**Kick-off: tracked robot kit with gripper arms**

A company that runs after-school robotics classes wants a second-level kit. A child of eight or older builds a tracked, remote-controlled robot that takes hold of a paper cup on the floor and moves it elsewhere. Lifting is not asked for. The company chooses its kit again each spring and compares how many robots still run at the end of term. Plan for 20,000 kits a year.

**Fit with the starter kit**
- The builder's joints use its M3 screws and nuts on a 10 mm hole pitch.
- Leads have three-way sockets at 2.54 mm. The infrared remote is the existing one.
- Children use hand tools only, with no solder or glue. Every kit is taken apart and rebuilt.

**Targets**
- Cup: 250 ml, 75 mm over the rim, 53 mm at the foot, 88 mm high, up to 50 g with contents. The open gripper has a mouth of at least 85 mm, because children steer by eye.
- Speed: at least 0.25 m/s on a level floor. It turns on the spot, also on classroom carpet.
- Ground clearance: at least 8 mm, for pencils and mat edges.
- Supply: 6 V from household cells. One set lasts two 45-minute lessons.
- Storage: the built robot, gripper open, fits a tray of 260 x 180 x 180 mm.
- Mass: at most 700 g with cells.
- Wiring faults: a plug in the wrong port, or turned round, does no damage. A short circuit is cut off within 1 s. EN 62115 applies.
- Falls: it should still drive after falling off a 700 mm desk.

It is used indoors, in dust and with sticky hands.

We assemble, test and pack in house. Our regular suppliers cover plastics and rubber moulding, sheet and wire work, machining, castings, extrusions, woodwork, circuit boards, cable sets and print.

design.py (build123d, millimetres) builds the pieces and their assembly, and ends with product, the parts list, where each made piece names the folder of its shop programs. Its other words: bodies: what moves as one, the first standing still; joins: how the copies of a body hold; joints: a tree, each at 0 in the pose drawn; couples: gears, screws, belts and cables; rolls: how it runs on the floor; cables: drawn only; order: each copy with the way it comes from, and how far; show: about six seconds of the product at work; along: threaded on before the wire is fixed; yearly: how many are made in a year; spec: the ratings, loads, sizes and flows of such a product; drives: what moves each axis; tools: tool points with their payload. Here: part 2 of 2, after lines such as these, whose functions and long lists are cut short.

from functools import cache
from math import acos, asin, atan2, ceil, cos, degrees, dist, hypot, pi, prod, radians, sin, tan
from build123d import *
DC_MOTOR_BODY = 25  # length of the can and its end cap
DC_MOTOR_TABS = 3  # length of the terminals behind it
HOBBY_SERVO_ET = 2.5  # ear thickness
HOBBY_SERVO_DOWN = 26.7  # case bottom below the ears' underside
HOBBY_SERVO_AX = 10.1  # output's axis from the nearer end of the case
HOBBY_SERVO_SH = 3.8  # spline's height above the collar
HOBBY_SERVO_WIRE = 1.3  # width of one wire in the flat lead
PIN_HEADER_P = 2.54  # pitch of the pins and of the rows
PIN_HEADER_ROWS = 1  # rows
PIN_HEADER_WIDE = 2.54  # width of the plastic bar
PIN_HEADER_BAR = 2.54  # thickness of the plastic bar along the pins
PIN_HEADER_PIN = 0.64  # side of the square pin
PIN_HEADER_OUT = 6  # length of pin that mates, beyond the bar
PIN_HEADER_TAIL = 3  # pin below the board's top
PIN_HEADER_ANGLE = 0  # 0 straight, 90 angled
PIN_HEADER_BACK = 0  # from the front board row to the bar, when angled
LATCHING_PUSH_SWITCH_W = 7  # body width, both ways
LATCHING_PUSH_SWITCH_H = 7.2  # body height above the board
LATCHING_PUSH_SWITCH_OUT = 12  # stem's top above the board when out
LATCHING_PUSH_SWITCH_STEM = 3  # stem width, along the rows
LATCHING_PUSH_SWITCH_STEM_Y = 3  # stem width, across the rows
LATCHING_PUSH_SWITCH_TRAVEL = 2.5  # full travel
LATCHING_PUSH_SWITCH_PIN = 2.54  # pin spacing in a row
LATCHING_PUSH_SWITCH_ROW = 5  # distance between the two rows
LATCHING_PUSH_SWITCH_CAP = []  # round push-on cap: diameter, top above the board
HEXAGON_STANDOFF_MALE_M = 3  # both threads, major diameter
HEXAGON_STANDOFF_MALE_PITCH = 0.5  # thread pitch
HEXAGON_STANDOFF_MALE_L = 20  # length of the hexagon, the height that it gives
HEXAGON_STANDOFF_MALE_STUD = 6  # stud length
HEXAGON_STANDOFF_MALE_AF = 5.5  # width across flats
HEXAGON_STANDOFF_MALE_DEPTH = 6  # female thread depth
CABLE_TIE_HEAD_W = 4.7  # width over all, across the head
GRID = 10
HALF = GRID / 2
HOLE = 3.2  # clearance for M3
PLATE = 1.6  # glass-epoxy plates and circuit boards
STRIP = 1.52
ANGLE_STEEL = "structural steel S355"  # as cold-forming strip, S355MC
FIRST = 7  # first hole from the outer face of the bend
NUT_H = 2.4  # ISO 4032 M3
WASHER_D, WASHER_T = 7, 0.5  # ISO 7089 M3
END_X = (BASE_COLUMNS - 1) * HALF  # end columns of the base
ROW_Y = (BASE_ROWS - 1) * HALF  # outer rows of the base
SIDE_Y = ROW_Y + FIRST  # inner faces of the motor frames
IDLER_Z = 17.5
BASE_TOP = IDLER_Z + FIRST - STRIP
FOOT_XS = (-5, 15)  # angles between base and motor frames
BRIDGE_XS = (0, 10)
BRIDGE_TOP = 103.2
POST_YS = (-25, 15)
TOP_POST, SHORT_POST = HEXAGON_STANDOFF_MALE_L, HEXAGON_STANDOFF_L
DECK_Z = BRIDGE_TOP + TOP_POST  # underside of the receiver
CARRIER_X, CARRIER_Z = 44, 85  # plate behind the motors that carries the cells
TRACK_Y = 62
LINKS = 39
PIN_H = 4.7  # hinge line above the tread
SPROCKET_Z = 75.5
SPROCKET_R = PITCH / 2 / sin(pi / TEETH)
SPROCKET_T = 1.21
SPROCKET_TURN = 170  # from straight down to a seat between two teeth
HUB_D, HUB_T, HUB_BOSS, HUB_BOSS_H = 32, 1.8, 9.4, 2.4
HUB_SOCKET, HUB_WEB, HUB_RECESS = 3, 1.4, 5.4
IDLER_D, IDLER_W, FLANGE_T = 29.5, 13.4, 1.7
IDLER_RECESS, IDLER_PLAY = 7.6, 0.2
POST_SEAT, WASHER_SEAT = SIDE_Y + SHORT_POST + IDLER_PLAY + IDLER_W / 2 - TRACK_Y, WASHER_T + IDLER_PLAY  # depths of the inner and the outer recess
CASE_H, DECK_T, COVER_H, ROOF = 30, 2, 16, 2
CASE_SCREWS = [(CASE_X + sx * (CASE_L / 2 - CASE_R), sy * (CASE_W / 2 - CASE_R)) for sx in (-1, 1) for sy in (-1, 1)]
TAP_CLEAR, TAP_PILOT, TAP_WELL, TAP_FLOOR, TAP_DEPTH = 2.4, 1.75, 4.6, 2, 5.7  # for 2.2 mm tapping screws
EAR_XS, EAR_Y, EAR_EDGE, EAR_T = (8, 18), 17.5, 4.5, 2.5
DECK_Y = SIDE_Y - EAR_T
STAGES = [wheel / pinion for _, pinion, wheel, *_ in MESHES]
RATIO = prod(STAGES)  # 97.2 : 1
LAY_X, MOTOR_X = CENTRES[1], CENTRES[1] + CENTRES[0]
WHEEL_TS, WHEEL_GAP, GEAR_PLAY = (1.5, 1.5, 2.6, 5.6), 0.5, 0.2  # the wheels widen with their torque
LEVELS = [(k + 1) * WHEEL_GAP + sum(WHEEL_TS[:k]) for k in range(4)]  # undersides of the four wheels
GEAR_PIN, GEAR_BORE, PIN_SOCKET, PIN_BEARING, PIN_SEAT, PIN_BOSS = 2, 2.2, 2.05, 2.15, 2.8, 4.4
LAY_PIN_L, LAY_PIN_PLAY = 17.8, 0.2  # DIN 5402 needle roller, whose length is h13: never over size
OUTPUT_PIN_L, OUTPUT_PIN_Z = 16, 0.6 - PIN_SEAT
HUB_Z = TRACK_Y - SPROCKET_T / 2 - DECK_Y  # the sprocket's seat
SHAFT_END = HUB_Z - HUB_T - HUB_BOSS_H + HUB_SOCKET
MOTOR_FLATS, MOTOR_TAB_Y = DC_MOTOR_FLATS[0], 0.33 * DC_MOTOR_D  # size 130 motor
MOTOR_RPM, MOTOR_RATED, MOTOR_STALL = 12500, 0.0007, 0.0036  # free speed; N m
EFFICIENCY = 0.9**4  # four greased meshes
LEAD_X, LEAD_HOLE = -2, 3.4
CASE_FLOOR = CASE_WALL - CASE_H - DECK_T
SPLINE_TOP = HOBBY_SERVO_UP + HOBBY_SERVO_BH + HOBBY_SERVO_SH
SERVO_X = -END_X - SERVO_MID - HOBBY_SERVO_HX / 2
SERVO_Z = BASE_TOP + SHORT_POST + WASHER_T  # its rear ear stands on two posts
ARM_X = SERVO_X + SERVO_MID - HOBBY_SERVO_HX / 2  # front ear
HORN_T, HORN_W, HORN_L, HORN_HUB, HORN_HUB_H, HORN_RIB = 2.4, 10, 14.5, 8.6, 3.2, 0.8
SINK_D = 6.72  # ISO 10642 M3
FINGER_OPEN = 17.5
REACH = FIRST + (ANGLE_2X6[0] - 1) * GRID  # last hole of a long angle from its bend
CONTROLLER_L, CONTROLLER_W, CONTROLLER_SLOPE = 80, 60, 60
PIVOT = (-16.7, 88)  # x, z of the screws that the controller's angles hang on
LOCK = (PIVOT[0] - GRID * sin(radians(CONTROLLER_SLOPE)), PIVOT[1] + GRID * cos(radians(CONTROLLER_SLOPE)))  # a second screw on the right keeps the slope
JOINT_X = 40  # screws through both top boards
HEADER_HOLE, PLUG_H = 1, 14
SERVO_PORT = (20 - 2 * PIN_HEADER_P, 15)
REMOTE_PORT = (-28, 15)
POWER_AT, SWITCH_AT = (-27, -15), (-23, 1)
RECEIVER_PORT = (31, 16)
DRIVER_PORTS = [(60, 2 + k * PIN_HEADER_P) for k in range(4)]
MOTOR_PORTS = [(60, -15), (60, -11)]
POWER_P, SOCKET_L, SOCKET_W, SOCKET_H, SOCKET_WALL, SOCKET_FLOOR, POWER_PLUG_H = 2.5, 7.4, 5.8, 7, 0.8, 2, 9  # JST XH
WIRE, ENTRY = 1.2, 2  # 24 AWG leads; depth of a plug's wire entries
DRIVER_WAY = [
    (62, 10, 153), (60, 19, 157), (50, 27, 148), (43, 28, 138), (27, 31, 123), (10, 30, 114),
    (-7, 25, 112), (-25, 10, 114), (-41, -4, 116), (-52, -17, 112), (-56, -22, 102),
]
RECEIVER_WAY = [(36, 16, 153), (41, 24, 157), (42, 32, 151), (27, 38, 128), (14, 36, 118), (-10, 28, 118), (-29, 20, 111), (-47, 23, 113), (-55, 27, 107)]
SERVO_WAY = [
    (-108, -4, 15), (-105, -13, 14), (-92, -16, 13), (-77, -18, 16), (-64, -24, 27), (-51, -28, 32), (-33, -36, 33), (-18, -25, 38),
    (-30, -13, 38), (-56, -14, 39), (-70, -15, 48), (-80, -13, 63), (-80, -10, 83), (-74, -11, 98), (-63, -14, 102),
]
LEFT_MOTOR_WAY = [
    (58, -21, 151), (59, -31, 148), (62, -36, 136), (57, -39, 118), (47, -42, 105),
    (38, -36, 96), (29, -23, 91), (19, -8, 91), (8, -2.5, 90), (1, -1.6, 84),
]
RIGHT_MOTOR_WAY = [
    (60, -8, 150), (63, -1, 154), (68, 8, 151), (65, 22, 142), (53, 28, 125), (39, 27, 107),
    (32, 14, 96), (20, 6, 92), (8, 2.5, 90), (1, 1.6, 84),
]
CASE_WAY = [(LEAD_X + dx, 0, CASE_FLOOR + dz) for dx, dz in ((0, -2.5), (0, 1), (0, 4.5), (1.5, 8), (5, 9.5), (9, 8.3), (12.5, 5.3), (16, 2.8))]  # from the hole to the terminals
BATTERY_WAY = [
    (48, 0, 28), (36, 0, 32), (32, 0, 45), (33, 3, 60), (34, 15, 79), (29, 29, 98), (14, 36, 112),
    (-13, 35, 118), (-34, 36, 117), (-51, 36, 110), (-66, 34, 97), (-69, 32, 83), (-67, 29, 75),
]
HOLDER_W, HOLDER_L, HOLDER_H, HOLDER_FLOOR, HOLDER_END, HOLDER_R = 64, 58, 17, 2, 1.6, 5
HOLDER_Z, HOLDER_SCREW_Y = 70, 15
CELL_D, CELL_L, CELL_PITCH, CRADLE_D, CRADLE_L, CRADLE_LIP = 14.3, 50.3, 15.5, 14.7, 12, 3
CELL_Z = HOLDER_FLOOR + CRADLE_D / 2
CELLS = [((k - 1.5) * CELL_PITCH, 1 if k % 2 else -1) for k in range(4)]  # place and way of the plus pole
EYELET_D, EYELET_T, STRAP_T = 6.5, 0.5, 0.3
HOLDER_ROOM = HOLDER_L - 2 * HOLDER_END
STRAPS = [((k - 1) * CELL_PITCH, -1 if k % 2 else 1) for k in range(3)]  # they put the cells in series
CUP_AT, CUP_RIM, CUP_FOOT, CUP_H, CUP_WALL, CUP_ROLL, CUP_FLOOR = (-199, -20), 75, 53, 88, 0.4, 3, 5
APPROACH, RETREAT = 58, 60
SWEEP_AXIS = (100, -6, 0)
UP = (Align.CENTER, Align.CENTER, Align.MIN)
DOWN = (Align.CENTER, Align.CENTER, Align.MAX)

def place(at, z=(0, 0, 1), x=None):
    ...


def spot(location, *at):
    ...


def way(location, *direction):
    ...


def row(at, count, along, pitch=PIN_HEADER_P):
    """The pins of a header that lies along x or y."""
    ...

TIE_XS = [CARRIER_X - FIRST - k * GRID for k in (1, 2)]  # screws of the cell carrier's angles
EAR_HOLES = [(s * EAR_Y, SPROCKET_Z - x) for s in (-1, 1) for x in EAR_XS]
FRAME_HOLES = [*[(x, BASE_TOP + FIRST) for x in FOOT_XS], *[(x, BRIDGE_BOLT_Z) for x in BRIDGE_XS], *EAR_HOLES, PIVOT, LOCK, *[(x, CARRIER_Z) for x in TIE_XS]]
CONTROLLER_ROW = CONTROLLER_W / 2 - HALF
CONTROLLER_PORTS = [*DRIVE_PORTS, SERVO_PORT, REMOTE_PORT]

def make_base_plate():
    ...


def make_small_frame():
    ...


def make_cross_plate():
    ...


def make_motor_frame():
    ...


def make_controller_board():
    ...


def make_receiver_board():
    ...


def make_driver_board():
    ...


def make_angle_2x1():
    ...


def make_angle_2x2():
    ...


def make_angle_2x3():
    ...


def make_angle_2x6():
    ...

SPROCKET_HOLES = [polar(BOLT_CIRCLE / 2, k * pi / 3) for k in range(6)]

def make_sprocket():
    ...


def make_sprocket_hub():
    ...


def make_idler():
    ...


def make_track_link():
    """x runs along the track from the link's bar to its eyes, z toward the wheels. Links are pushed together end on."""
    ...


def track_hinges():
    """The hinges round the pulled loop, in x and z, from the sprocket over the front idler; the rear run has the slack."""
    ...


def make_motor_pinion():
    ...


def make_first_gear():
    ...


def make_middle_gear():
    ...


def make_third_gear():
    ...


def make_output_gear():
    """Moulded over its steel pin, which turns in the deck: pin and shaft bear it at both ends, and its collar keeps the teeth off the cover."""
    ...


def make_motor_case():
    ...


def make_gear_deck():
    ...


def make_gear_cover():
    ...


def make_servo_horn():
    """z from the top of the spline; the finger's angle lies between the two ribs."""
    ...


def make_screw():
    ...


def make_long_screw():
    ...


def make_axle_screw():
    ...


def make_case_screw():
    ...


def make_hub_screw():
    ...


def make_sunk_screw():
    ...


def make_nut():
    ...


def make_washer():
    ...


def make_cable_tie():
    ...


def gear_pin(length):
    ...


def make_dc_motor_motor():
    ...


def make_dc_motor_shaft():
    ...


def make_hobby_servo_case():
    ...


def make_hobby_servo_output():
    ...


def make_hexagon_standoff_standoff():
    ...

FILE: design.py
def make_hexagon_standoff_male_standoff():
    up, down = (Align.CENTER, Align.CENTER, Align.MIN), (Align.CENTER, Align.CENTER, Align.MAX)
    with BuildPart() as standoff:
        Cylinder(0.59 * HEXAGON_STANDOFF_MALE_AF, HEXAGON_STANDOFF_MALE_L, align=up)
        chamfer(standoff.edges().filter_by(GeomType.CIRCLE), 0.08 * HEXAGON_STANDOFF_MALE_AF)  # turned ends, which cut the hexagon's corners
        with BuildSketch():
            RegularPolygon(HEXAGON_STANDOFF_MALE_AF / 2, 6, major_radius=False, rotation=30)
        extrude(amount=HEXAGON_STANDOFF_MALE_L, mode=Mode.INTERSECT)
        with Locations((0, 0, HEXAGON_STANDOFF_MALE_L)):
            Cylinder(HEXAGON_STANDOFF_MALE_M / 2, HEXAGON_STANDOFF_MALE_DEPTH, align=down, mode=Mode.SUBTRACT)  # female thread, at its major diameter
        Cylinder(HEXAGON_STANDOFF_MALE_M / 2 - 0.65 * HEXAGON_STANDOFF_MALE_PITCH, 1.5 * HEXAGON_STANDOFF_MALE_PITCH, align=down)  # undercut
        with Locations((0, 0, -1.5 * HEXAGON_STANDOFF_MALE_PITCH)):
            Cylinder(HEXAGON_STANDOFF_MALE_M / 2, HEXAGON_STANDOFF_MALE_STUD - 1.5 * HEXAGON_STANDOFF_MALE_PITCH, align=down)  # stud
        chamfer(standoff.edges().group_by(Axis.Z)[0], 0.6 * HEXAGON_STANDOFF_MALE_PITCH)
    return standoff.part


def make_pin_header_pins(count):
    # the pins; those of an angled header run up from the board, then out along +x
    ys = [(n - (count - 1) / 2) * PIN_HEADER_P for n in range(count)]
    edge = (PIN_HEADER_WIDE - (PIN_HEADER_ROWS - 1) * PIN_HEADER_P) / 2
    with BuildPart() as pins:
        for k in range(PIN_HEADER_ROWS):
            rise = PIN_HEADER_ANGLE / 90 * (edge + k * PIN_HEADER_P) + PIN_HEADER_PIN / 2
            with Locations(*[(-k * PIN_HEADER_P, y, -PIN_HEADER_TAIL) for y in ys]):
                Box(PIN_HEADER_PIN, PIN_HEADER_PIN, PIN_HEADER_TAIL + rise, align=(Align.CENTER, Align.CENTER, Align.MIN))
            start = -PIN_HEADER_ANGLE / 90 * k * PIN_HEADER_P - PIN_HEADER_PIN / 2
            with Locations(Location((0, 0, PIN_HEADER_ANGLE / 90 * edge), (0, PIN_HEADER_ANGLE, 0))):
                with Locations(*[(-k * PIN_HEADER_P, y, start) for y in ys]):
                    Box(PIN_HEADER_PIN, PIN_HEADER_PIN, PIN_HEADER_BACK + PIN_HEADER_BAR + PIN_HEADER_OUT - start, align=(Align.CENTER, Align.CENTER, Align.MIN))
    return pins.part


def make_pin_header_bar(count):
    edge = (PIN_HEADER_WIDE - (PIN_HEADER_ROWS - 1) * PIN_HEADER_P) / 2
    with BuildPart() as bar:
        with Locations(Location((0, 0, PIN_HEADER_ANGLE / 90 * edge), (0, PIN_HEADER_ANGLE, 0))):
            with Locations((edge - PIN_HEADER_WIDE / 2, 0, PIN_HEADER_BACK + PIN_HEADER_BAR / 2)):
                Box(PIN_HEADER_WIDE, count * PIN_HEADER_P, PIN_HEADER_BAR)
            notches = [(x, (n - count / 2) * PIN_HEADER_P, PIN_HEADER_BACK + PIN_HEADER_BAR / 2) for n in range(1, count) for x in (edge, edge - PIN_HEADER_WIDE)]
            with Locations(*[Location(at, (0, 0, 45)) for at in notches]):
                Box(PIN_HEADER_P / 4, PIN_HEADER_P / 4, PIN_HEADER_BAR + 1, mode=Mode.SUBTRACT)  # where the strip snaps
        add(make_pin_header_pins(count), mode=Mode.SUBTRACT)
    return bar.part


def make_latching_push_switch_body():
    with BuildPart() as body:
        with Locations((0, 0, LATCHING_PUSH_SWITCH_H / 2)):
            Box(LATCHING_PUSH_SWITCH_W, LATCHING_PUSH_SWITCH_W, LATCHING_PUSH_SWITCH_H)
        chamfer(body.faces().sort_by(Axis.Z)[-1].edges(), 0.3)
        with Locations(*[(0, s * LATCHING_PUSH_SWITCH_W / 2, LATCHING_PUSH_SWITCH_H * 0.4) for s in (-1, 1)]):
            Box(LATCHING_PUSH_SWITCH_W * 0.4, 0.4, 1.4, mode=Mode.SUBTRACT)  # windows where the housing snaps on its base
        with Locations((0, 0, LATCHING_PUSH_SWITCH_H)):
            Box(LATCHING_PUSH_SWITCH_STEM + 0.2, LATCHING_PUSH_SWITCH_STEM_Y + 0.2, 3, mode=Mode.SUBTRACT)
        with Locations((0, 0, LATCHING_PUSH_SWITCH_H - 0.7)):  # room for the stem's foot, which the lip above holds in
            Box(LATCHING_PUSH_SWITCH_STEM + 1.2, LATCHING_PUSH_SWITCH_STEM_Y + 1.2, LATCHING_PUSH_SWITCH_TRAVEL + 1.2, align=(Align.CENTER, Align.CENTER, Align.MAX), mode=Mode.SUBTRACT)
        with GridLocations(LATCHING_PUSH_SWITCH_PIN, LATCHING_PUSH_SWITCH_ROW, 3, 2):
            with Locations((0, 0, -1.25)):
                Box(0.6, 0.3, 4.5)
    return body.part


def make_latching_push_switch_stem():
    with BuildPart() as stem:
        with Locations((0, 0, LATCHING_PUSH_SWITCH_H - 1.75)):
            Box(LATCHING_PUSH_SWITCH_STEM + 1, LATCHING_PUSH_SWITCH_STEM_Y + 1, 1, align=(Align.CENTER, Align.CENTER, Align.MIN))  # foot, held under the lip
            Box(LATCHING_PUSH_SWITCH_STEM, LATCHING_PUSH_SWITCH_STEM_Y, LATCHING_PUSH_SWITCH_OUT - LATCHING_PUSH_SWITCH_H + 1.75, align=(Align.CENTER, Align.CENTER, Align.MIN))
        chamfer(stem.faces().sort_by(Axis.Z)[-1].edges(), 0.3)
        for d, top in LATCHING_PUSH_SWITCH_CAP:
            with Locations((0, 0, LATCHING_PUSH_SWITCH_H + LATCHING_PUSH_SWITCH_TRAVEL + 0.2)):
                Cylinder(d / 2, top - LATCHING_PUSH_SWITCH_H - LATCHING_PUSH_SWITCH_TRAVEL - 0.2, align=(Align.CENTER, Align.CENTER, Align.MIN))
            fillet(stem.edges().sort_by(Axis.Z)[-1], 0.5)
    return stem.part


def plug(pins):
    with BuildPart() as housing:
        Box(pins * PIN_HEADER_P, PIN_HEADER_P - 0.04, PLUG_H, align=UP)
        with Locations(*row((0, 0), pins, "x")):
            Box(PIN_HEADER_PIN, PIN_HEADER_PIN, PIN_HEADER_OUT + 0.5, align=UP, mode=Mode.SUBTRACT)
            with Locations((0, 0, PLUG_H)):
                Box(1.7, 1.7, ENTRY, align=DOWN, mode=Mode.SUBTRACT)
            with Locations((0, PIN_HEADER_P / 2, PLUG_H / 2)):
                Box(1.4, 0.8, 3, mode=Mode.SUBTRACT)  # windows of the contacts' latches
    return housing.part


def make_power_socket():
    with BuildPart() as socket:
        Box(SOCKET_L, SOCKET_W, SOCKET_H, align=UP)
        with Locations((0, 0, SOCKET_FLOOR)):
            Box(SOCKET_L - 2 * SOCKET_WALL, SOCKET_W - 2 * SOCKET_WALL, SOCKET_H, align=UP, mode=Mode.SUBTRACT)
            with Locations((0, SOCKET_W / 2)):
                Box(1.2, 3 * SOCKET_WALL, SOCKET_H, align=UP, mode=Mode.SUBTRACT)  # keyway
        with Locations(*[(x, 0, -PIN_HEADER_TAIL) for x, _ in row((0, 0), 2, "x", POWER_P)]):
            Box(PIN_HEADER_PIN, PIN_HEADER_PIN, PIN_HEADER_TAIL + SOCKET_H - 1, align=UP)
    return socket.part


def make_power_plug():
    with BuildPart() as housing:
        Box(SOCKET_L - 2 * SOCKET_WALL, SOCKET_W - 2 * SOCKET_WALL, POWER_PLUG_H, align=UP)
        with Locations((0, SOCKET_W / 2 - SOCKET_WALL)):
            Box(1, 2 * SOCKET_WALL, POWER_PLUG_H, align=UP)  # key
        with Locations((0, 0, POWER_PLUG_H)):
            Box(SOCKET_L, SOCKET_W, 1, align=DOWN)  # finger grip
        with Locations(*row((0, 0), 2, "x", POWER_P)):
            Box(PIN_HEADER_PIN, PIN_HEADER_PIN, SOCKET_H - SOCKET_FLOOR, align=UP, mode=Mode.SUBTRACT)
            with Locations((0, 0, POWER_PLUG_H)):
                Box(1.7, 1.7, ENTRY, align=DOWN, mode=Mode.SUBTRACT)
    return housing.part


def make_cell_holder():
    with BuildPart() as holder:
        Box(HOLDER_W, HOLDER_L, HOLDER_H, align=UP)
        fillet(holder.edges().filter_by(Axis.Y).group_by(Axis.Z)[-1], HOLDER_R)
        with Locations((0, 0, HOLDER_FLOOR)):
            Box(HOLDER_W, HOLDER_ROOM, HOLDER_H, align=UP, mode=Mode.SUBTRACT)
        with Locations((0, 0, HOLDER_FLOOR)):
            Box(HOLDER_W, CRADLE_L, CRADLE_D / 2 + CRADLE_LIP, align=UP)  # cradles that the cells snap into
            with Locations(*[(s * (HOLDER_W - 1.2) / 2, 0) for s in (-1, 1)]):
                Box(1.2, HOLDER_ROOM, CRADLE_D / 2, align=UP)  # low side walls
        with Locations(*[(x, 0, CELL_Z) for x, _ in CELLS]):
            Cylinder(CRADLE_D / 2, HOLDER_ROOM, rotation=(90, 0, 0), mode=Mode.SUBTRACT)
            Cylinder(1.5, HOLDER_L, rotation=(90, 0, 0), mode=Mode.SUBTRACT)
        with Locations(*[(x, end * HOLDER_ROOM / 2, CELL_Z) for x, end in STRAPS]):
            Box(CELL_PITCH + EYELET_D, 2 * STRAP_T, EYELET_D, mode=Mode.SUBTRACT)
        with Locations((0, 0, HOLDER_FLOOR)):
            with GridLocations(2 * HOLDER_SCREW_Y, 2 * (CARRIER_Z - HALF - HOLDER_Z), 2, 2):
                CounterSinkHole(HOLE / 2, SINK_D / 2, HOLDER_FLOOR, 90)
    return holder.part


def contact(reach):
    """An eyelet through the holder's end wall, z from its inner face toward the cell."""
    with BuildPart() as eyelet:
        Cylinder(1.5, HOLDER_END, align=DOWN)
        with Locations((0, 0, -HOLDER_END)):
            Cylinder(EYELET_D / 2, EYELET_T, align=DOWN)
        Cone(EYELET_D / 2, 2, reach, align=UP)
        Hole(1)
    return eyelet.part


def make_cell_strap():
    with BuildPart() as strap:
        with BuildSketch():
            SlotCenterToCenter(CELL_PITCH, EYELET_D - 1)
            with GridLocations(CELL_PITCH, 0, 2, 1):
                Circle(1.5, mode=Mode.SUBTRACT)
        extrude(amount=STRAP_T)
    return strap.part


def make_plus_contact():
    return contact(EYELET_T)


def make_spring_contact():
    return contact(HOLDER_ROOM - EYELET_T - CELL_L)


def make_cell():
    with BuildPart() as cell:
        Cylinder(CELL_D / 2, CELL_L - 1.2, align=UP)
        fillet(cell.edges().filter_by(GeomType.CIRCLE), 0.5)
        Cylinder(2.55, CELL_L, align=UP)
    return cell.part


def make_paper_cup():
    foot, lip, top = CUP_FOOT / 2, CUP_RIM / 2 - CUP_ROLL + CUP_WALL, CUP_H - CUP_ROLL / 2
    with BuildPart() as cup:
        with BuildSketch(Plane.XZ):
            Polygon((foot - CUP_WALL, 0), (foot, 0), (lip, top), (lip - CUP_WALL, top), align=None)
            with Locations((CUP_RIM / 2 - CUP_ROLL / 2, top)):
                Circle(CUP_ROLL / 2 + 0.1)
            with Locations((0, CUP_FLOOR)):
                Rectangle(foot + (lip - foot) * CUP_FLOOR / top - CUP_WALL / 2, CUP_WALL, align=(Align.MIN, Align.MIN))
        revolve(axis=Axis.Z)
    return cup.part


# Where the pieces stand. s is -1 on the left and 1 on the right.
X, Y, Z = Vector(1, 0, 0), Vector(0, 1, 0), Vector(0, 0, 1)
SIDES = {"left": -1, "right": 1}
FLIP = Rot(180, 0, 0)
GEARMOTOR = {s: place((0, s * DECK_Y, SPROCKET_Z), Y * s, -Z) for s in (-1, 1)}
OUTPUT = {s: GEARMOTOR[s] * Rot(0, 0, SPROCKET_TURN) for s in (-1, 1)}
SLOPE_UP = Vector(cos(radians(CONTROLLER_SLOPE)), 0, sin(radians(CONTROLLER_SLOPE)))
SLOPE_OUT = Vector(-SLOPE_UP.Z, 0, SLOPE_UP.X)
CONTROLLER = place(Vector(PIVOT[0], 0, PIVOT[1]) + SLOPE_OUT * (FIRST + GRID) - SLOPE_UP * CONTROLLER_ROW, SLOPE_OUT, -Y)
RECEIVER, DRIVER = Pos(0, 0, DECK_Z), Pos(0, 0, DECK_Z + PLATE)
HOLDER = place((CARRIER_X + PLATE, 0, HOLDER_Z), X, Y)
SERVO = Pos(SERVO_X, 0, SERVO_Z)
FINGER = SERVO * Pos(0, 0, SPLINE_TOP + HORN_T + STRIP) * Rot(0, 0, FINGER_OPEN)  # on top of the swinging angle
FINGER_TIP = -2 * ROW_Y
ARM_Y, ARM_Z = REACH - HALF, SERVO_Z - STRIP  # outer corner of the fixed finger's angle
PRONG_ZS = [ARM_Z + FIRST + k * GRID for k in (2, -1)]


def bracket(corner, long, short):
    return place(corner, short, long)


ANGLES_2X1 = {
    **{f"idler {s} {x}": [bracket((x, s * SIDE_Y, BASE_TOP + STRIP), -Y * s, -Z)] for s in (-1, 1) for x in (-END_X, END_X)},
    **{f"side {s}": [bracket((x, s * SIDE_Y, BASE_TOP), -Y * s, Z) for x in FOOT_XS] + [bracket((x, s * SIDE_Y, BRIDGE_TOP - PLATE), -Y * s, -Z) for x in BRIDGE_XS] for s in (-1, 1)},
    "tips": [FINGER * bracket((FINGER_TIP - FIRST, -REACH - PLATE - STRIP, -FIRST - k * GRID), Y, X) for k in (0, 1)],
}
ANGLES_2X2 = [CONTROLLER * bracket((-s * SIDE_Y, CONTROLLER_ROW, 0), X * s, -Z) for s in (-1, 1)]
ANGLES_2X3 = [bracket((CARRIER_X, s * SIDE_Y, CARRIER_Z), -X, -Y * s) for s in (-1, 1)]
ANGLES_2X6 = {
    "swing": [FINGER * bracket((0, -REACH, 0), Y, -Z)],
    "arm": [bracket((ARM_X, ARM_Y, ARM_Z), -Y, Z)],
    "prongs": [bracket((ARM_X - REACH, ARM_Y + PLATE + STRIP, z), X, -Y) for z in PRONG_ZS],
}
SMALL_FRAMES = {
    "bridge": [place((sum(BRIDGE_XS) / 2, 0, BRIDGE_TOP - PLATE), Z, Y)],
    "carrier": [place((CARRIER_X, 0, CARRIER_Z), X, Y)],
    "finger": [FINGER * place((-ROW_Y, -REACH, -FIRST - HALF), -Y, X)],
}
AXLES = [(s, x, place((x, s * SIDE_Y, IDLER_Z), Y * s, X)) for s in (-1, 1) for x in (-END_X, END_X)]
SHORT_POSTS = {**{f"idler {s} {x}": [at] for s, x, at in AXLES}, "servo": [Pos(-END_X, s * HALF, BASE_TOP) for s in (-1, 1)]}
TOP_POSTS = [Pos(x, y, BRIDGE_TOP) for y in POST_YS for x in BRIDGE_XS]

# M3 screws by stage of assembly: the seat of each head with z pointing out of it, and the grip up to the nut (0: it goes into a post)
GRIP = PLATE + STRIP
BOLTS = {
    "idlers": [(place((x, s * y, BASE_TOP - PLATE), -Z, X), GRIP) for s, x, _ in AXLES for y in (ROW_Y, ROW_Y - GRID)],
    "servo posts": [(place((-END_X, s * HALF, BASE_TOP - PLATE), -Z, X), 0) for s in (-1, 1)],
    **{f"side {s}": [(place((x, s * (SIDE_Y + PLATE), z), Y * s, X), GRIP) for x, z in FRAME_HOLES[:4]] for s in (-1, 1)},
    **{f"feet {s}": [(place((x, s * (ROW_Y - GRID), BASE_TOP - PLATE), -Z, X), GRIP) for x in FOOT_XS] for s in (-1, 1)},
    "bridge": [(Pos(x, ROW_Y - GRID, BRIDGE_TOP), GRIP) for x in BRIDGE_XS],
    "carrier": [(place((CARRIER_X + PLATE, s * ROW_Y, CARRIER_Z), X, Z), GRIP) for s in (-1, 1)],
    "ties": [(place((x, s * (SIDE_Y + PLATE), CARRIER_Z), Y * s, Z), GRIP) for s in (-1, 1) for x in TIE_XS[::-1]],
    "controller": [(CONTROLLER * Pos(x, CONTROLLER_ROW, PLATE) * Rot(0, 0, 90), GRIP) for x in (ROW_Y, ROW_Y - GRID, GRID - ROW_Y)],
    "pivots": [(place((x, s * (SIDE_Y + PLATE), z), Y * s, SLOPE_UP), GRIP) for s, (x, z) in ((-1, PIVOT), (1, PIVOT), (1, LOCK))],
    "prongs": [(place((ARM_X - k * GRID, ARM_Y, z), -Y, X), GRIP) for z in PRONG_ZS for k in (0, 1)],
    "cross plate": [(place((ARM_X, ARM_Y + PLATE, ARM_Z + FIRST + k * GRID), Y, X), GRIP) for k in (0, 1)],
    "finger": [(FINGER * place((0, -REACH - PLATE, -FIRST - k * GRID), -Y, X), GRIP) for k in (0, 1)],
    "tips": [(FINGER * place((FINGER_TIP, -REACH - GRIP, -FIRST - k * GRID), -Y, Z), GRIP) for k in (0, 1)],
    **{f"sprocket {s}": [(OUTPUT[s] * Pos(*at, HUB_Z + SPROCKET_T), SPROCKET_T + HUB_T) for at in SPROCKET_HOLES[::2]] for s in (-1, 1)},
    "driver": [(DRIVER * Pos(JOINT_X, y, PLATE), 2 * PLATE) for y in POST_YS],
    "receiver": [(post * Pos(0, 0, TOP_POST + PLATE), 0) for post in TOP_POSTS],
}
LONG_BOLTS = {
    **{f"ears {s}": [(place((x, s * (SIDE_Y + PLATE), z), Y * s, Z), PLATE + EAR_T) for x, z in EAR_HOLES] for s in (-1, 1)},
    "arm": [(place((ARM_X, s * HALF, ARM_Z), -Z, Y), STRIP + HOBBY_SERVO_ET + WASHER_T) for s in (-1, 1)],
    "servo": [(Pos(-END_X, s * HALF, SERVO_Z + HOBBY_SERVO_ET + WASHER_T), 0) for s in (-1, 1)],
    "horn": [(FINGER * Pos(0, -GRID, 0), STRIP + HORN_T)],
}
WASHERS = {  # they bridge the wide holes of the servo's ears, and bear the idlers' outer faces
    "arm": [Pos(ARM_X, s * HALF, SERVO_Z + HOBBY_SERVO_ET) for s in (-1, 1)],
    "posts": [Pos(-END_X, s * HALF, SERVO_Z - WASHER_T) for s in (-1, 1)],
    "servo": [Pos(-END_X, s * HALF, SERVO_Z + HOBBY_SERVO_ET) for s in (-1, 1)],
    "axles": [at * Pos(0, 0, SHORT_POST + IDLER_W - POST_SEAT - WASHER_SEAT + 2 * IDLER_PLAY) for _, _, at in AXLES],
}
SUNK_SCREWS = {
    "holder": [HOLDER * Pos(s * HOLDER_SCREW_Y, CARRIER_Z - HALF - HOLDER_Z, HOLDER_FLOOR) for s in (-1, 1)],
}
SCREWS, LONG_SCREWS = ({stage: [head for head, _ in bolts] for stage, bolts in table.items()} for table in (BOLTS, LONG_BOLTS))
NUTS = {
    **{stage: [head * Pos(0, 0, -grip) * FLIP for head, grip in bolts if grip] for stage, bolts in (BOLTS | LONG_BOLTS).items()},
    "holder": [head * Pos(0, 0, -HOLDER_FLOOR - PLATE) * FLIP for head in SUNK_SCREWS["holder"]],
    "posts": [post * Pos(0, 0, -GRIP if post.position.Y < 0 else -PLATE) * FLIP for post in TOP_POSTS],
    **{f"axles {k}": [at * Pos(0, 0, WASHER_T + k * NUT_H) * Rot(0, 0, 30 * k) for at in WASHERS["axles"]] for k in (0, 1)},  # locked against each other
}

HINGES = track_hinges()
TRACK = [place((a[0], s * TRACK_Y, a[1]), (a[1] - b[1], 0, b[0] - a[0]), (b[0] - a[0], 0, b[1] - a[1])) for s in (-1, 1) for a, b in zip(HINGES, HINGES[1:])]

ACROSS = Rot(0, 0, 90)
PORTS = {  # three-pin ports: signal, plus, minus along their x
    "controller": [CONTROLLER * Pos(*at, PLATE) * ACROSS for at in CONTROLLER_PORTS],
    "receiver": [RECEIVER * Pos(*RECEIVER_PORT, PLATE) * ACROSS],
    "driver": [DRIVER * Pos(*at, PLATE) for at in DRIVER_PORTS],
}
MOTOR_SOCKETS = [DRIVER * Pos(*at, PLATE) for at in MOTOR_PORTS]
POWER_SOCKET = CONTROLLER * Pos(*POWER_AT, PLATE) * ACROSS
ON_HEADER = Pos(0, 0, PIN_HEADER_BAR)
CELL_ENDS = [(HOLDER * place((x, plus * HOLDER_ROOM / 2, CELL_Z), -Y * plus), HOLDER * place((x, -plus * HOLDER_ROOM / 2, CELL_Z), Y * plus)) for x, plus in CELLS]


def every(table):
    return [at for places in table.values() for at in places]


if __name__ == "__main__":
    small_frame, motor_frame, link, idler, sprocket, hub = make_small_frame(), make_motor_frame(), make_track_link(), make_idler(), make_sprocket(), make_sprocket_hub()
    angle_2x1, angle_2x2, angle_2x3, angle_2x6 = make_angle_2x1(), make_angle_2x2(), make_angle_2x3(), make_angle_2x6()
    case, deck, cover, motor, shaft = make_motor_case(), make_gear_deck(), make_gear_cover(), make_dc_motor_motor(), make_dc_motor_shaft()
    pinion, first_gear, middle, third_gear, output = make_motor_pinion(), make_first_gear(), make_middle_gear(), make_third_gear(), make_output_gear()
    long_screw, washer, cable_tie = make_long_screw(), make_washer(), make_cable_tie()
    lay_pin, output_pin, case_screw, hub_screw = gear_pin(LAY_PIN_L), gear_pin(OUTPUT_PIN_L), make_case_screw(), make_hub_screw()
    screw, axle_screw, sunk_screw, nut, short_post, top_post = make_screw(), make_axle_screw(), make_sunk_screw(), make_nut(), make_hexagon_standoff_standoff(), make_hexagon_standoff_male_standoff()
    port_header, port_pins, port_plug = make_pin_header_bar(3), make_pin_header_pins(3), plug(3)
    motor_header, motor_pins, motor_plug = make_pin_header_bar(2), make_pin_header_pins(2), plug(2)
    cell, plus_contact, spring_contact, strap = make_cell(), make_plus_contact(), make_spring_contact(), make_cell_strap()
    assembly = Compound(children=[
        Pos(0, 0, BASE_TOP - PLATE) * make_base_plate(),  # Base plate-1
        *[place((0, y, 0), -Y, X) * motor_frame for y in (-SIDE_Y, SIDE_Y + PLATE)],  # Motor frame
        *[at * small_frame for at in every(SMALL_FRAMES)],  # Small frame
        place((ARM_X - HALF, ARM_Y, sum(PRONG_ZS) / 2), Y, -X) * make_cross_plate(),  # Cross plate-1
        *[at * angle_2x1 for at in every(ANGLES_2X1)],  # Angle 2x1
        *[at * angle_2x2 for at in ANGLES_2X2],  # Angle 2x2
        *[at * angle_2x3 for at in ANGLES_2X3],  # Angle 2x3
        *[at * angle_2x6 for at in every(ANGLES_2X6)],  # Angle 2x6
        *[at * link for at in TRACK],  # Track link
        *[at * Pos(0, 0, SHORT_POST + IDLER_PLAY + IDLER_W / 2 - POST_SEAT) * idler for _, _, at in AXLES],  # Idler
        *[at * Pos(0, 0, HUB_Z) * sprocket for at in OUTPUT.values()],  # Sprocket
        *[at * Pos(0, 0, HUB_Z) * hub for at in OUTPUT.values()],  # Sprocket hub
        *[at * Pos(0, 0, SHAFT_END + HUB_WEB) * hub_screw for at in OUTPUT.values()],  # Hub screw
        *[at * Pos(0, 0, -DECK_T) * case for at in GEARMOTOR.values()],  # Motor case
        *[at * deck for at in GEARMOTOR.values()],  # Gear deck
        *[at * cover for at in GEARMOTOR.values()],  # Gear cover
        *[at * Pos(MOTOR_X, 0, -DECK_T) * ACROSS * motor for at in GEARMOTOR.values()],  # Motor
        *[at * Pos(MOTOR_X, 0, -DECK_T) * shaft for at in GEARMOTOR.values()],  # Motor shaft
        *[at * Pos(MOTOR_X, 0, LEVELS[0] - GEAR_PLAY) * pinion for at in GEARMOTOR.values()],  # Motor pinion
        *[at * Pos(LAY_X, 0, LEVELS[0]) * first_gear for at in GEARMOTOR.values()],  # First gear
        *[at * Pos(0, 0, LEVELS[1]) * middle for at in GEARMOTOR.values()],  # Middle gear
        *[at * Pos(LAY_X, 0, LEVELS[2]) * third_gear for at in GEARMOTOR.values()],  # Third gear
        *[at * Pos(0, 0, LEVELS[3]) * output for at in OUTPUT.values()],  # Output gear
        *[at * Pos(LAY_X, 0, -PIN_SEAT) * lay_pin for at in GEARMOTOR.values()],  # Lay pin
        *[at * Pos(0, 0, OUTPUT_PIN_Z) * output_pin for at in OUTPUT.values()],  # Output pin
        *[at * Pos(LEAD_X, 0, CASE_FLOOR + CABLE_TIE_HEAD_W / 2) * Rot(90, 180, 0) * cable_tie for at in GEARMOTOR.values()],  # Cable tie
        *[at * Pos(x, y, -DECK_T - TAP_FLOOR) * FLIP * case_screw for at in GEARMOTOR.values() for x, y in CASE_SCREWS],  # Case screw
        SERVO * Rot(0, 0, 180) * make_hobby_servo_case(),  # Servo case-1
        SERVO * Rot(0, 0, FINGER_OPEN - 90) * make_hobby_servo_output(),  # Servo output-1
        FINGER * Pos(0, 0, -STRIP - HORN_T) * Rot(0, 0, -90) * make_servo_horn(),  # Servo horn-1
        FINGER * Pos(0, 0, -STRIP) * sunk_screw,  # Horn screw-1
        CONTROLLER * make_controller_board(),  # Controller board-1
        RECEIVER * make_receiver_board(),  # Receiver board-1
        DRIVER * make_driver_board(),  # Driver board-1
        *[at * ACROSS * port_header for at in every(PORTS)],  # Port header
        *[at * ACROSS * port_pins for at in every(PORTS)],  # Port pins
        *[at * ON_HEADER * port_plug for at in every(PORTS)],  # Port plug
        *[at * ACROSS * motor_header for at in MOTOR_SOCKETS],  # Motor header
        *[at * ACROSS * motor_pins for at in MOTOR_SOCKETS],  # Motor pins
        *[at * ON_HEADER * motor_plug for at in MOTOR_SOCKETS],  # Motor plug
        POWER_SOCKET * make_power_socket(),  # Power socket-1
        POWER_SOCKET * Pos(0, 0, SOCKET_FLOOR) * make_power_plug(),  # Power plug-1
        CONTROLLER * Pos(*SWITCH_AT, PLATE) * make_latching_push_switch_body(),  # Power switch-1
        CONTROLLER * Pos(*SWITCH_AT, PLATE) * make_latching_push_switch_stem(),  # Switch stem-1
        HOLDER * make_cell_holder(),  # Cell holder-1
        *[plus * plus_contact for plus, _ in CELL_ENDS],  # Plus contact
        *[minus * spring_contact for _, minus in CELL_ENDS],  # Spring contact
        *[HOLDER * place((x, end * HOLDER_ROOM / 2, CELL_Z), Y * end, X) * strap for x, end in STRAPS],  # Cell strap
        *[plus * Pos(0, 0, EYELET_T + CELL_L) * FLIP * cell for plus, _ in CELL_ENDS],  # Cell
        *[at * sunk_screw for at in every(SUNK_SCREWS)],  # Holder screw
        *[at * short_post for at in every(SHORT_POSTS)],  # Short post
        *[at * top_post for at in TOP_POSTS],  # Top post
        *[at * Pos(0, 0, -STRIP) * FLIP * axle_screw for _, _, at in AXLES],  # Axle screw
        *[at * screw for at in every(SCREWS)],  # Screw
        *[at * long_screw for at in every(LONG_SCREWS)],  # Long screw
        *[at * washer for at in every(WASHERS)],  # Washer
        *[at * nut for at in every(NUTS)],  # Nut
        Pos(*CUP_AT) * make_paper_cup(),  # Paper cup-1
    ])


def named(piece, table):
    """The names of the copies that a table places, by stage."""
    numbers = iter(range(1, len(every(table)) + 1))
    return {stage: [f"{piece}-{next(numbers)}" for _ in places] for stage, places in table.items()}


def some(piece, first, last):
    return [f"{piece}-{k}" for k in range(first, last + 1)]


def xyz(v):
    return [round(c, 4) + 0.0 for c in Vector(v)]


screws, nuts, washers = named("Screw", SCREWS) | named("Long screw", LONG_SCREWS), named("Nut", NUTS), named("Washer", WASHERS)
posts, frames = named("Short post", SHORT_POSTS), named("Small frame", SMALL_FRAMES)
angles_2x1, angles_2x6 = named("Angle 2x1", ANGLES_2X1), named("Angle 2x6", ANGLES_2X6)
headers, pins, plugs = named("Port header", PORTS), named("Port pins", PORTS), named("Port plug", PORTS)
links = some("Track link", 1, 2 * LINKS)


def put(copies, side=None, travel=15):
    copies = [copies] if isinstance(copies, str) else copies
    return {"put": copies} if side is None else {"put": copies, "from": xyz(side), "travel": travel}


def along_axes(copies, places, travel=8):
    """Steps that bring each copy in along its own z."""
    sides = {}
    for name, at in zip(copies, places):
        sides.setdefault(tuple(xyz(way(at, 0, 0, 1))), []).append(name)
    return [put(names, side, travel) for side, names in sides.items()]


def bolt_up(stage, reach=None):
    """Screws, then nuts; where there is little room behind a nut, it is brought in sideways from reach."""
    screwing = along_axes(screws[stage], (SCREWS | LONG_SCREWS)[stage], 10)
    if reach is None:
        return screwing + along_axes(nuts[stage], NUTS[stage], 4.5)
    return screwing + [{"put": [name], "path": [xyz(way(at, 0, 0, 4)), xyz(reach)]} for name, at in zip(nuts[stage], NUTS[stage])]


def group(name, *group_steps):
    return {"group": name, "steps": list(group_steps)}


def side_steps(n, side, s):
    out = Y * s
    return [
        group(
            f"{side} gearmotor",
            put(f"Motor case-{n}"), put(f"Cable tie-{n}", out, 35),
            group(f"{side} motor", put([f"Motor-{n}", f"Motor shaft-{n}"]), put(f"Motor pinion-{n}", out)), put(f"@{side} motor", out, 35), put(f"Gear deck-{n}", out),
            put(f"Lay pin-{n}", out), put(f"First gear-{n}", out), put(f"Middle gear-{n}", out), put(f"Third gear-{n}", out),
            group(f"{side} output", put(f"Output pin-{n}"), put(f"Output gear-{n}", out)), put(f"@{side} output", out, 20), put(f"Gear cover-{n}", out, 25),
            put(some("Case screw", 4 * n - 3, 4 * n), -out, 40),
        ),
        group(
            f"{side} side",
            put(f"Motor frame-{n}"), put(angles_2x1[f"side {s}"], -out), *bolt_up(f"side {s}"),
            put(f"@{side} gearmotor", -out, 45), *bolt_up(f"ears {s}"),
        ),
        put(f"@{side} side", Z, 30), *bolt_up(f"feet {s}", X * 80),
    ]

def track_steps(n, side, s):
    """The loop is snapped together aside, where the cheeks have room to spring; its three wheels are set in it, and go on their axles with it."""
    chain = list(zip(links, TRACK))[(n - 1) * LINKS : n * LINKS]
    return [
        group(
            f"{side} track",
            put(chain[0][0]), *[put(name, way(at, 1, 0, 0), 4) for name, at in chain[1:]],
            put(f"Idler-{2 * n - 1}", (X * 2 + Z).normalized(), 20), put(f"Idler-{2 * n}", (Z - X * 2).normalized(), 20),
            group(f"{side} sprocket", put(f"Sprocket hub-{n}"), put(f"Sprocket-{n}", Y * s), *bolt_up(f"sprocket {s}")), put(f"@{side} sprocket", -Z, 12),
        ),
        put(f"@{side} track", Y * s, 30), put(f"Hub screw-{n}", Y * s),
    ]


order = [
    put("Base plate-1"), *side_steps(1, "left", -1), *side_steps(2, "right", 1),
    *[
        step
        for n, (s, x, _) in enumerate(AXLES, 1)
        for step in (group(f"axle {n}", put(angles_2x1[f"idler {s} {x}"]), put(f"Axle screw-{n}", -Y * s, 40), put(posts[f"idler {s} {x}"], Y * s, 40)), put(f"@axle {n}", Y * s, 25))
    ],
    *bolt_up("idlers"), put(posts["servo"], Z), *bolt_up("servo posts"),
    put(frames["bridge"], Z), *bolt_up("bridge", X * 60), put(some("Top post", 1, 4), Z), *along_axes(nuts["posts"], NUTS["posts"], 5),
    group(
        "cell holder",
        put(frames["carrier"]), put(some("Angle 2x3", 1, 2), -X), *bolt_up("carrier"),
        put(["Cell holder-1", *some("Plus contact", 1, 4), *some("Spring contact", 1, 4), *some("Cell strap", 1, 3)], X), put(some("Holder screw", 1, 2), X, 25), put(nuts["holder"], -X, 5),
    ),
    put("@cell holder", X, 30), *bolt_up("ties", X * 10 + Z * 40),
    group(
        "fixed finger",
        put("Cross plate-1"), put(angles_2x6["prongs"], Y), *bolt_up("prongs"), put(angles_2x6["arm"], -Y), *bolt_up("cross plate"),
        put(["Servo case-1", "Servo output-1"], X), put(washers["arm"], Z), *bolt_up("arm"),
    ),
    put(washers["posts"], Z), put("@fixed finger", Z, 30), put(washers["servo"], Z), *bolt_up("servo"),
    group(
        "controller",
        put("Controller board-1"), *[put(list(unit), SLOPE_OUT) for unit in zip(headers["controller"], pins["controller"])],
        put("Power socket-1", SLOPE_OUT), put(["Power switch-1", "Switch stem-1"], SLOPE_OUT), put(some("Angle 2x2", 1, 2), -SLOPE_OUT), *bolt_up("controller"),
    ),
    put("@controller", Z, 80), *bolt_up("pivots", X * 14 + Z * 38),
    group("driver", put("Driver board-1"), *[put(list(unit), Z) for unit in zip(headers["driver"], pins["driver"])], *[put([f"Motor header-{n}", f"Motor pins-{n}"], Z) for n in (1, 2)]),
    group("top boards", put("Receiver board-1"), put(headers["receiver"] + pins["receiver"], Z), put("@driver", Z), *bolt_up("driver")),
    put("@top boards", Z), *bolt_up("receiver"),
    *track_steps(1, "left", -1), *track_steps(2, "right", 1),
    *along_axes(washers["axles"], WASHERS["axles"], 10), *along_axes(nuts["axles 0"], NUTS["axles 0"], 10), *along_axes(nuts["axles 1"], NUTS["axles 1"], 10),
    put("Servo horn-1", Z), put("Horn screw-1", Z),
    group("moving finger", put(frames["finger"]), *[put(tip, way(FINGER, 0, -1, 0), 25) for tip in angles_2x1["tips"]], *bolt_up("tips"), put(angles_2x6["swing"], way(FINGER, 0, 1, 0)), *bolt_up("finger")),
    put("@moving finger", Z), put(nuts["horn"], way(FINGER, 0, -1, 0), 12), put(screws["horn"], Z),
    *[put(name, way(at, 0, 0, 1), 10) for name, at in zip(every(plugs), every(PORTS))],
    put(some("Motor plug", 1, 2), Z), put("Power plug-1", SLOPE_OUT), put(some("Cell", 1, 4), X, 20), put("Paper cup-1", Z, 20),
]

bodies = {
    "frame": [],
    "finger": ["Servo output-1", "Servo horn-1", "Horn screw-1", *angles_2x6["swing"], *frames["finger"], *angles_2x1["tips"], *[c for stage in ("horn", "finger", "tips") for c in screws[stage] + nuts[stage]]],
}
joints = [{"name": "gripper", "type": "hinge", "on": "frame", "moves": "finger", "at": xyz(FINGER.position), "axis": [0, 0, -1], "range": [-2, 78]}]  # of the servo's 180 degrees, what track and prongs leave free
couples = []
TRACK_DRIVE = {"rated": round(MOTOR_RATED * RATIO * EFFICIENCY, 3), "peak": round(MOTOR_STALL * RATIO * EFFICIENCY, 3), "speed": int(6 * MOTOR_RPM / RATIO), "brake": False}
drives = [{"joint": "gripper", "by": ["Servo case-1", "Servo output-1"], "rated": 0.13, "peak": 0.4, "speed": 315, "brake": False}]


def turning(name, copies, at):
    bodies[name] = copies
    joints.append({"name": name, "type": "hinge", "on": "frame", "moves": name, "at": xyz(at), "axis": [0, 1, 0]})


for n, (side, s) in enumerate(SIDES.items(), 1):
    train = [
        (f"{side} sprocket", [f"Output gear-{n}", f"Output pin-{n}", f"Sprocket hub-{n}", f"Sprocket-{n}", f"Hub screw-{n}", *screws[f"sprocket {s}"], *nuts[f"sprocket {s}"]], 0, LEVELS[3], None),
        (f"{side} third gear", [f"Third gear-{n}"], LAY_X, LEVELS[2], STAGES[3]),
        (f"{side} second gear", [f"Middle gear-{n}"], 0, LEVELS[1], STAGES[2]),
        (f"{side} first gear", [f"First gear-{n}"], LAY_X, LEVELS[0], STAGES[1]),
        (f"{side} rotor", [f"Motor pinion-{n}", f"Motor shaft-{n}"], MOTOR_X, 0, STAGES[0]),
    ]
    for name, copies, x, z, _ in train:
        turning(name, copies, spot(GEARMOTOR[s], x, 0, z))
    couples += [{"follows": b[0], "drive": a[0], "ratio": -b[4], "between": [b[1][0], a[1][0]]} for a, b in zip(train, train[1:])]
    drives.append({"joint": f"{side} sprocket", "by": [f"Motor-{n}", f"Motor shaft-{n}"], **TRACK_DRIVE})
    for k, (end, x) in enumerate((("front", -END_X), ("rear", END_X))):
        turning(f"{side} {end} idler", [f"Idler-{2 * n - 1 + k}"], (x, s * TRACK_Y, IDLER_Z))

bodies["cup"] = ["Paper cup-1"]
joints.append({
    "name": "cup", "type": "turn-slide", "on": "frame", "moves": "cup", "at": xyz(SWEEP_AXIS), "axis": [-1, 0, 0], "about": [0, 0, -1],
    "range": {"slide": [-APPROACH - 2, 100], "turn": [0, 6]}, "loose": True,
})

joins = [
    *[[links[t * LINKS + k], links[t * LINKS + (k + 1) % LINKS], "snap"] for t in (0, 1) for k in range(LINKS)],  # each snap is a hinge that swings
    *[[f"Motor pinion-{n}", f"Motor shaft-{n}", "press"] for n in (1, 2)],
    *[[f"Output gear-{n}", f"Output pin-{n}", "overmould"] for n in (1, 2)],
    *[[name, f"{board.capitalize()} board-1", "solder"] for board, names in pins.items() for name in names],
    *[[name, "Driver board-1", "solder"] for name in some("Motor pins", 1, 2)],
    ["Power socket-1", "Controller board-1", "solder"], ["Power switch-1", "Controller board-1", "solder"],
    *[[a, b, "press"] for a, b in zip(every(plugs) + some("Motor plug", 1, 2) + ["Power plug-1"], every(pins) + some("Motor pins", 1, 2) + ["Power socket-1"])],
    *[[name, "Cell holder-1", "snap"] for name in some("Cell", 1, 4)],
]


def drive(distance):
    move = {"roll": distance}
    for side in SIDES:
        move[f"{side} sprocket"] = round(degrees(-distance / SPROCKET_R), 1)
        move.update({f"{side} {end} idler": round(degrees(-distance / (IDLER_Z - PIN_H)), 1) for end in ("front", "rear")})
    return move


def harness(first, last, guide, wires, step=5):
    """Wires that run side by side through the guide points. Each end is (place, pitch), with the wires leaving along the place's z and lying
    side by side along its x; a wire is (column, row, colour). They fan out to the pitch near an end, and twist between the ends, fastest halfway."""
    (start, start_pitch), (end, end_pitch) = first, last
    way_in, way_out = way(start, 0, 0, 1), way(end, 0, 0, -1)
    line = Spline(start.position, start.position + way_in * 4, *guide, end.position - way_out * 4, end.position, tangents=(way_in, way_out), tangent_scalars=(1, 1)).edge()
    count, across, frames = round(line.length / step), way(start, 1, 0, 0), []
    for k in range(count + 1):
        along = line % (k / count)
        across = (across - along * across.dot(along)).normalized()
        frames.append(place(line @ (k / count), along, across))
    twist = degrees(atan2(way(end, 1, 0, 0).dot(way_out.cross(across)), way(end, 1, 0, 0).dot(across)))

    def fan(run, pitch):
        return (pitch - WIRE - 0.1) * cos(pi / 2 * min(max(run - 4, 0) / (10 + 1.5 * pitch), 1)) ** 2

    leads = []
    for column, rank, colour in wires:
        through = []
        for k, frame in enumerate(frames):
            t = k / count
            pitch = WIRE + 0.1 + fan(t * line.length, start_pitch) + fan((1 - t) * line.length, end_pitch)
            through.append(["frame", xyz(spot(frame * Rot(0, 0, twist * sin(pi / 2 * t) ** 2), column * pitch, rank * pitch, 0))])
        through[0].append(xyz(way_in))
        through[-1].append(xyz(way_out))
        leads.append({"d": WIRE, "finish": f"{colour} plastic", "through": through})
    return leads


def plugged(port, shift=0):
    return port * ON_HEADER * Pos(0, shift, PLUG_H - ENTRY), PIN_HEADER_P


def motor_pair(socket, s, guide):
    terminals = GEARMOTOR[s] * place((MOTOR_X - 1, 0, -DECK_T - DC_MOTOR_BODY - DC_MOTOR_TABS / 2), -X, Y), 2 * MOTOR_TAB_Y
    return harness(plugged(socket), terminals, guide + [spot(GEARMOTOR[s], *at) for at in CASE_WAY], PAIR, step=3)


YELLOW, RED, DARK = "#f2d85a", "#b8323c", "#1c1c1e"
THREE = [(-1, 0, YELLOW), (0, 0, RED), (1, 0, DARK)]
FOUR_LEADS = [(column, k - 1.5, colour) for k in range(4) for column, _, colour in THREE]
PAIR = [(-0.5, 0, RED), (0.5, 0, DARK)]
HOLDER_LEADS = HOLDER * place((0, -HOLDER_L / 2 - EYELET_T, CELL_Z), -Y, X), 3 * CELL_PITCH
SERVO_LEAD = SERVO * place((1.5 - HOBBY_SERVO_AX, 0, 4 - HOBBY_SERVO_DOWN), -X, -Y), HOBBY_SERVO_WIRE

# Rails: 6 V from four AA cells (3 A at most, with all three motors stalled) goes by the battery lead to the controller, through its 2 A
#   resettable fuse and two MOSFETs back to back, which block reversed cells and which the power switch works; that switch is the stop, and
#   cuts every drive. A short at a port trips a cut-out, which holds the MOSFETs off until the switch has been off.
#   Controller and receiver each make their own 3.3 V (250 mA) with a low-dropout regulator.
# Ports: all are alike (signal through 2k2, 6 V, minus), so that a three-wire plug does no harm in the wrong port or the wrong way round.
# Track motors (6 V, 1 A stalled): each has a MOSFET bridge (4 A) with separate, interlocked gates and a 0.35 A resettable fuse, by a red
#   and black pair; the driver takes 6 V and two pulse-width signals a motor from the controller by four three-wire leads (3 A plugs).
# Servo (6 V, 1 A stalled) and receiver (6 V, 15 mA): each has its own three-wire lead to a port.
# There are no brakes or encoders but the servo's own potentiometer, and no lead crosses a joint.
cables = [
    *harness(plugged(PORTS["driver"][0], 1.5 * PIN_HEADER_P), plugged(PORTS["controller"][0], -1.5 * PIN_HEADER_P), DRIVER_WAY, FOUR_LEADS),
    *harness(plugged(PORTS["receiver"][0]), plugged(PORTS["controller"][CONTROLLER_PORTS.index(REMOTE_PORT)]), RECEIVER_WAY, THREE),
    *harness(SERVO_LEAD, plugged(PORTS["controller"][CONTROLLER_PORTS.index(SERVO_PORT)]), SERVO_WAY, THREE),
    *motor_pair(MOTOR_SOCKETS[0], -1, LEFT_MOTOR_WAY),
    *motor_pair(MOTOR_SOCKETS[1], 1, RIGHT_MOTOR_WAY),
    *harness(HOLDER_LEADS, (POWER_SOCKET * Pos(0, 0, SOCKET_FLOOR + POWER_PLUG_H - ENTRY), POWER_P), BATTERY_WAY, PAIR),
]


def made(folder, material, finish):
    return {"folder": folder, "material": material, "finish": finish}


def bought(name, material, finish, grams, **more):
    return {"bought": name, "material": material, "finish": finish, "grams": grams, **more}


def m3(start, end, male=False):
    return {"male": male, "d": 3, "pitch": 0.5, "from": [0, 0, start], "to": [0, 0, end]}


BLACK, WHITE, NICKEL = "#242428 plastic", "#f0eeea plastic", "nickel"
MOTOR_NAME = "small brushed DC motor 130, 6 V, 12500 rpm"
SERVO_NAME = "hobby servo standard 40 g, plastic gears, 0.4 N m"
SWITCH_NAME = "PCB latching push switch 7 x 7, self-locking"
HOLDER_NAME = "battery holder 4 x AA, open, 64 x 58 x 17, leads, 6 V"

product = {
    "name": "Tracked cup carrier robot kit",
    "yearly": 20000,
    "pieces": {
        "Base plate": made("base_plate", "FR4", BLACK),
        "Motor frame": made("motor_frame", "FR4", BLACK),
        "Small frame": made("small_frame", "FR4", BLACK),
        "Cross plate": made("cross_plate", "FR4", BLACK),
        "Angle 2x1": made("angle_2x1", ANGLE_STEEL, NICKEL),
        "Angle 2x2": made("angle_2x2", ANGLE_STEEL, NICKEL),
        "Angle 2x3": made("angle_2x3", ANGLE_STEEL, NICKEL),
        "Angle 2x6": made("angle_2x6", ANGLE_STEEL, NICKEL),
        "Track link": made("track_link", "acetal (POM)", BLACK),
        "Idler": made("idler", "acetal (POM)", WHITE),
        "Sprocket": made("sprocket", "steel DC01", NICKEL),
        "Sprocket hub": made("sprocket_hub", "PA6-GF30", BLACK),
        "Motor case": made("motor_case", "ABS", BLACK),
        "Gear deck": made("gear_deck", "acetal (POM)", BLACK),
        "Gear cover": made("gear_cover", "acetal (POM)", BLACK),
        "Motor pinion": made("motor_pinion", "brass C360", "brass"),
        "First gear": made("first_gear", "acetal (POM)", WHITE),
        "Middle gear": made("middle_gear", "PA6", WHITE),
        "Third gear": made("third_gear", "acetal (POM)", WHITE),
        "Output gear": made("output_gear", "PA6-GF30", WHITE),
        "Servo horn": made("servo_horn", "PA6", BLACK),
        "Controller board": made("controller_board", "FR4", BLACK),
        "Receiver board": made("receiver_board", "FR4", BLACK),
        "Driver board": made("driver_board", "FR4", BLACK),
        "Motor": bought(MOTOR_NAME, "steel", "zinc steel", 16.6),
        "Motor shaft": bought(MOTOR_NAME, "steel", "steel", 0.27),
        "Servo case": bought(SERVO_NAME, "pa6, glass-filled", BLACK, 38.8),
        "Servo output": bought(SERVO_NAME, "brass", "brass", 1.2, threads=[m3(SPLINE_TOP, SPLINE_TOP - HOBBY_SERVO_SH - 1)]),
        "Port header": bought("pin header 1x3, 2.54 mm pitch, straight", "pa6 or pbt, glass-filled", BLACK, 0.059),
        "Port pins": bought("pin header 1x3, 2.54 mm pitch, straight", "brass, gold flash", "gold", 0.121),
        "Motor header": bought("pin header 1x2, 2.54 mm pitch, straight", "pa6 or pbt, glass-filled", BLACK, 0.039),
        "Motor pins": bought("pin header 1x2, 2.54 mm pitch, straight", "brass, gold flash", "gold", 0.08),
        "Port plug": bought("crimp socket housing 1x3, 2.54 mm pitch, with contacts, 3 A", "pa66", BLACK, 0.4),
        "Motor plug": bought("crimp socket housing 1x2, 2.54 mm pitch, with contacts, 3 A", "pa66", BLACK, 0.3),
        "Power socket": bought("JST XH header B2B-XH-A, 3 A", "brass", WHITE, 0.3),
        "Power plug": bought("JST XH housing XHP-2 with contacts, 3 A", "pa66", WHITE, 0.3),
        "Power switch": bought(SWITCH_NAME, "pa66", "light grey plastic", 0.62),
        "Switch stem": bought(SWITCH_NAME, "pom", WHITE, 0.08),
        "Cell holder": bought(HOLDER_NAME, "PP", BLACK, 12),
        "Plus contact": bought(HOLDER_NAME, "steel", NICKEL, 0.2),
        "Spring contact": bought(HOLDER_NAME, "spring steel", NICKEL, 0.4),
        "Cell strap": bought(HOLDER_NAME, "steel", NICKEL, 0.2),
        "Cell": {"bought": "CELL AA", "finish": "#2a2a2a paint", "grams": 23},
        "Short post": bought("hexagon standoff M3 x 15, female-female, 5.5 across flats, brass", "brass", NICKEL, 2.64, threads=[m3(0, SHORT_POST)]),
        "Top post": bought("male-female hexagon standoff M3 x 20 + 6, 5.5 across flats, brass", "brass", NICKEL, 4.45, threads=[m3(-0.75, -HEXAGON_STANDOFF_MALE_STUD, True), m3(TOP_POST, TOP_POST - HEXAGON_STANDOFF_MALE_DEPTH)]),
        "Lay pin": bought(f"needle roller DIN 5402, {GEAR_PIN} x {LAY_PIN_L}, hardened and ground", "bearing steel 100Cr6", "steel", 0.44),
        "Output pin": {"bought": f"ISO2338 {GEAR_PIN}x{OUTPUT_PIN_L}"},
        "Screw": {"bought": "ISO7045 M3x6", "finish": NICKEL},
        "Long screw": {"bought": "ISO7045 M3x8", "finish": NICKEL},
        "Axle screw": {"bought": "ISO7045 M3x35", "finish": NICKEL},
        "Holder screw": {"bought": "ISO10642 M3x6", "finish": NICKEL},
        "Horn screw": {"bought": "ISO10642 M3x6", "finish": "blackened steel"},
        "Case screw": {"bought": "TAPPING 2.2x9.5"},
        "Hub screw": {"bought": "TAPPING 2.2x6.5", "finish": NICKEL},
        "Nut": {"bought": "ISO4032 M3", "finish": NICKEL},
        "Washer": {"bought": "ISO7089 M3", "finish": NICKEL},
        "Cable tie": bought("cable tie 2.5 x 100, nylon, 80 N", "pa66", "natural white nylon", 0.3, flexible=True),
        "Paper cup": bought("paper cup 250 ml", "card", "#9cc3ee paint", 5, inside="#fbf5ea paint", prop=True),
    },
    "bodies": bodies,
    "joins": joins,
    "joints": joints,
    "couples": couples,
    "drives": drives,
    "tools": [{"on": frames["finger"][0], "at": xyz(spot(FINGER, FINGER_TIP, -REACH, -FIRST - HALF)), "payload_kg": 0.05}],
    "rolls": {"along": [-1, 0, 0], "wheels": []},  # it runs on its two tracks, and steers by driving them at different speeds
    "cables": cables,
    "order": order,
    "show": [
        {"move": drive(APPROACH) | {"cup.slide": -APPROACH}, "seconds": 1.6},
        {"move": {"gripper": 24, "cup.slide": -APPROACH - 1.5, "cup.turn": 0.35}, "seconds": 0.4},
        {"move": {"gripper": 57.5, "cup.slide": -APPROACH - 2, "cup.turn": 5.5}, "seconds": 0.6},
        {"move": drive(-RETREAT), "seconds": 2.6},
        {"move": {"gripper": 0}, "seconds": 0.8},
    ],
    "spec": {
        "grams": 580,
        "volts": 6,
        "loads": [{"joint": axis["joint"], "newton_metres": axis["peak"]} for axis in drives],  # each drive stalled
    },
}
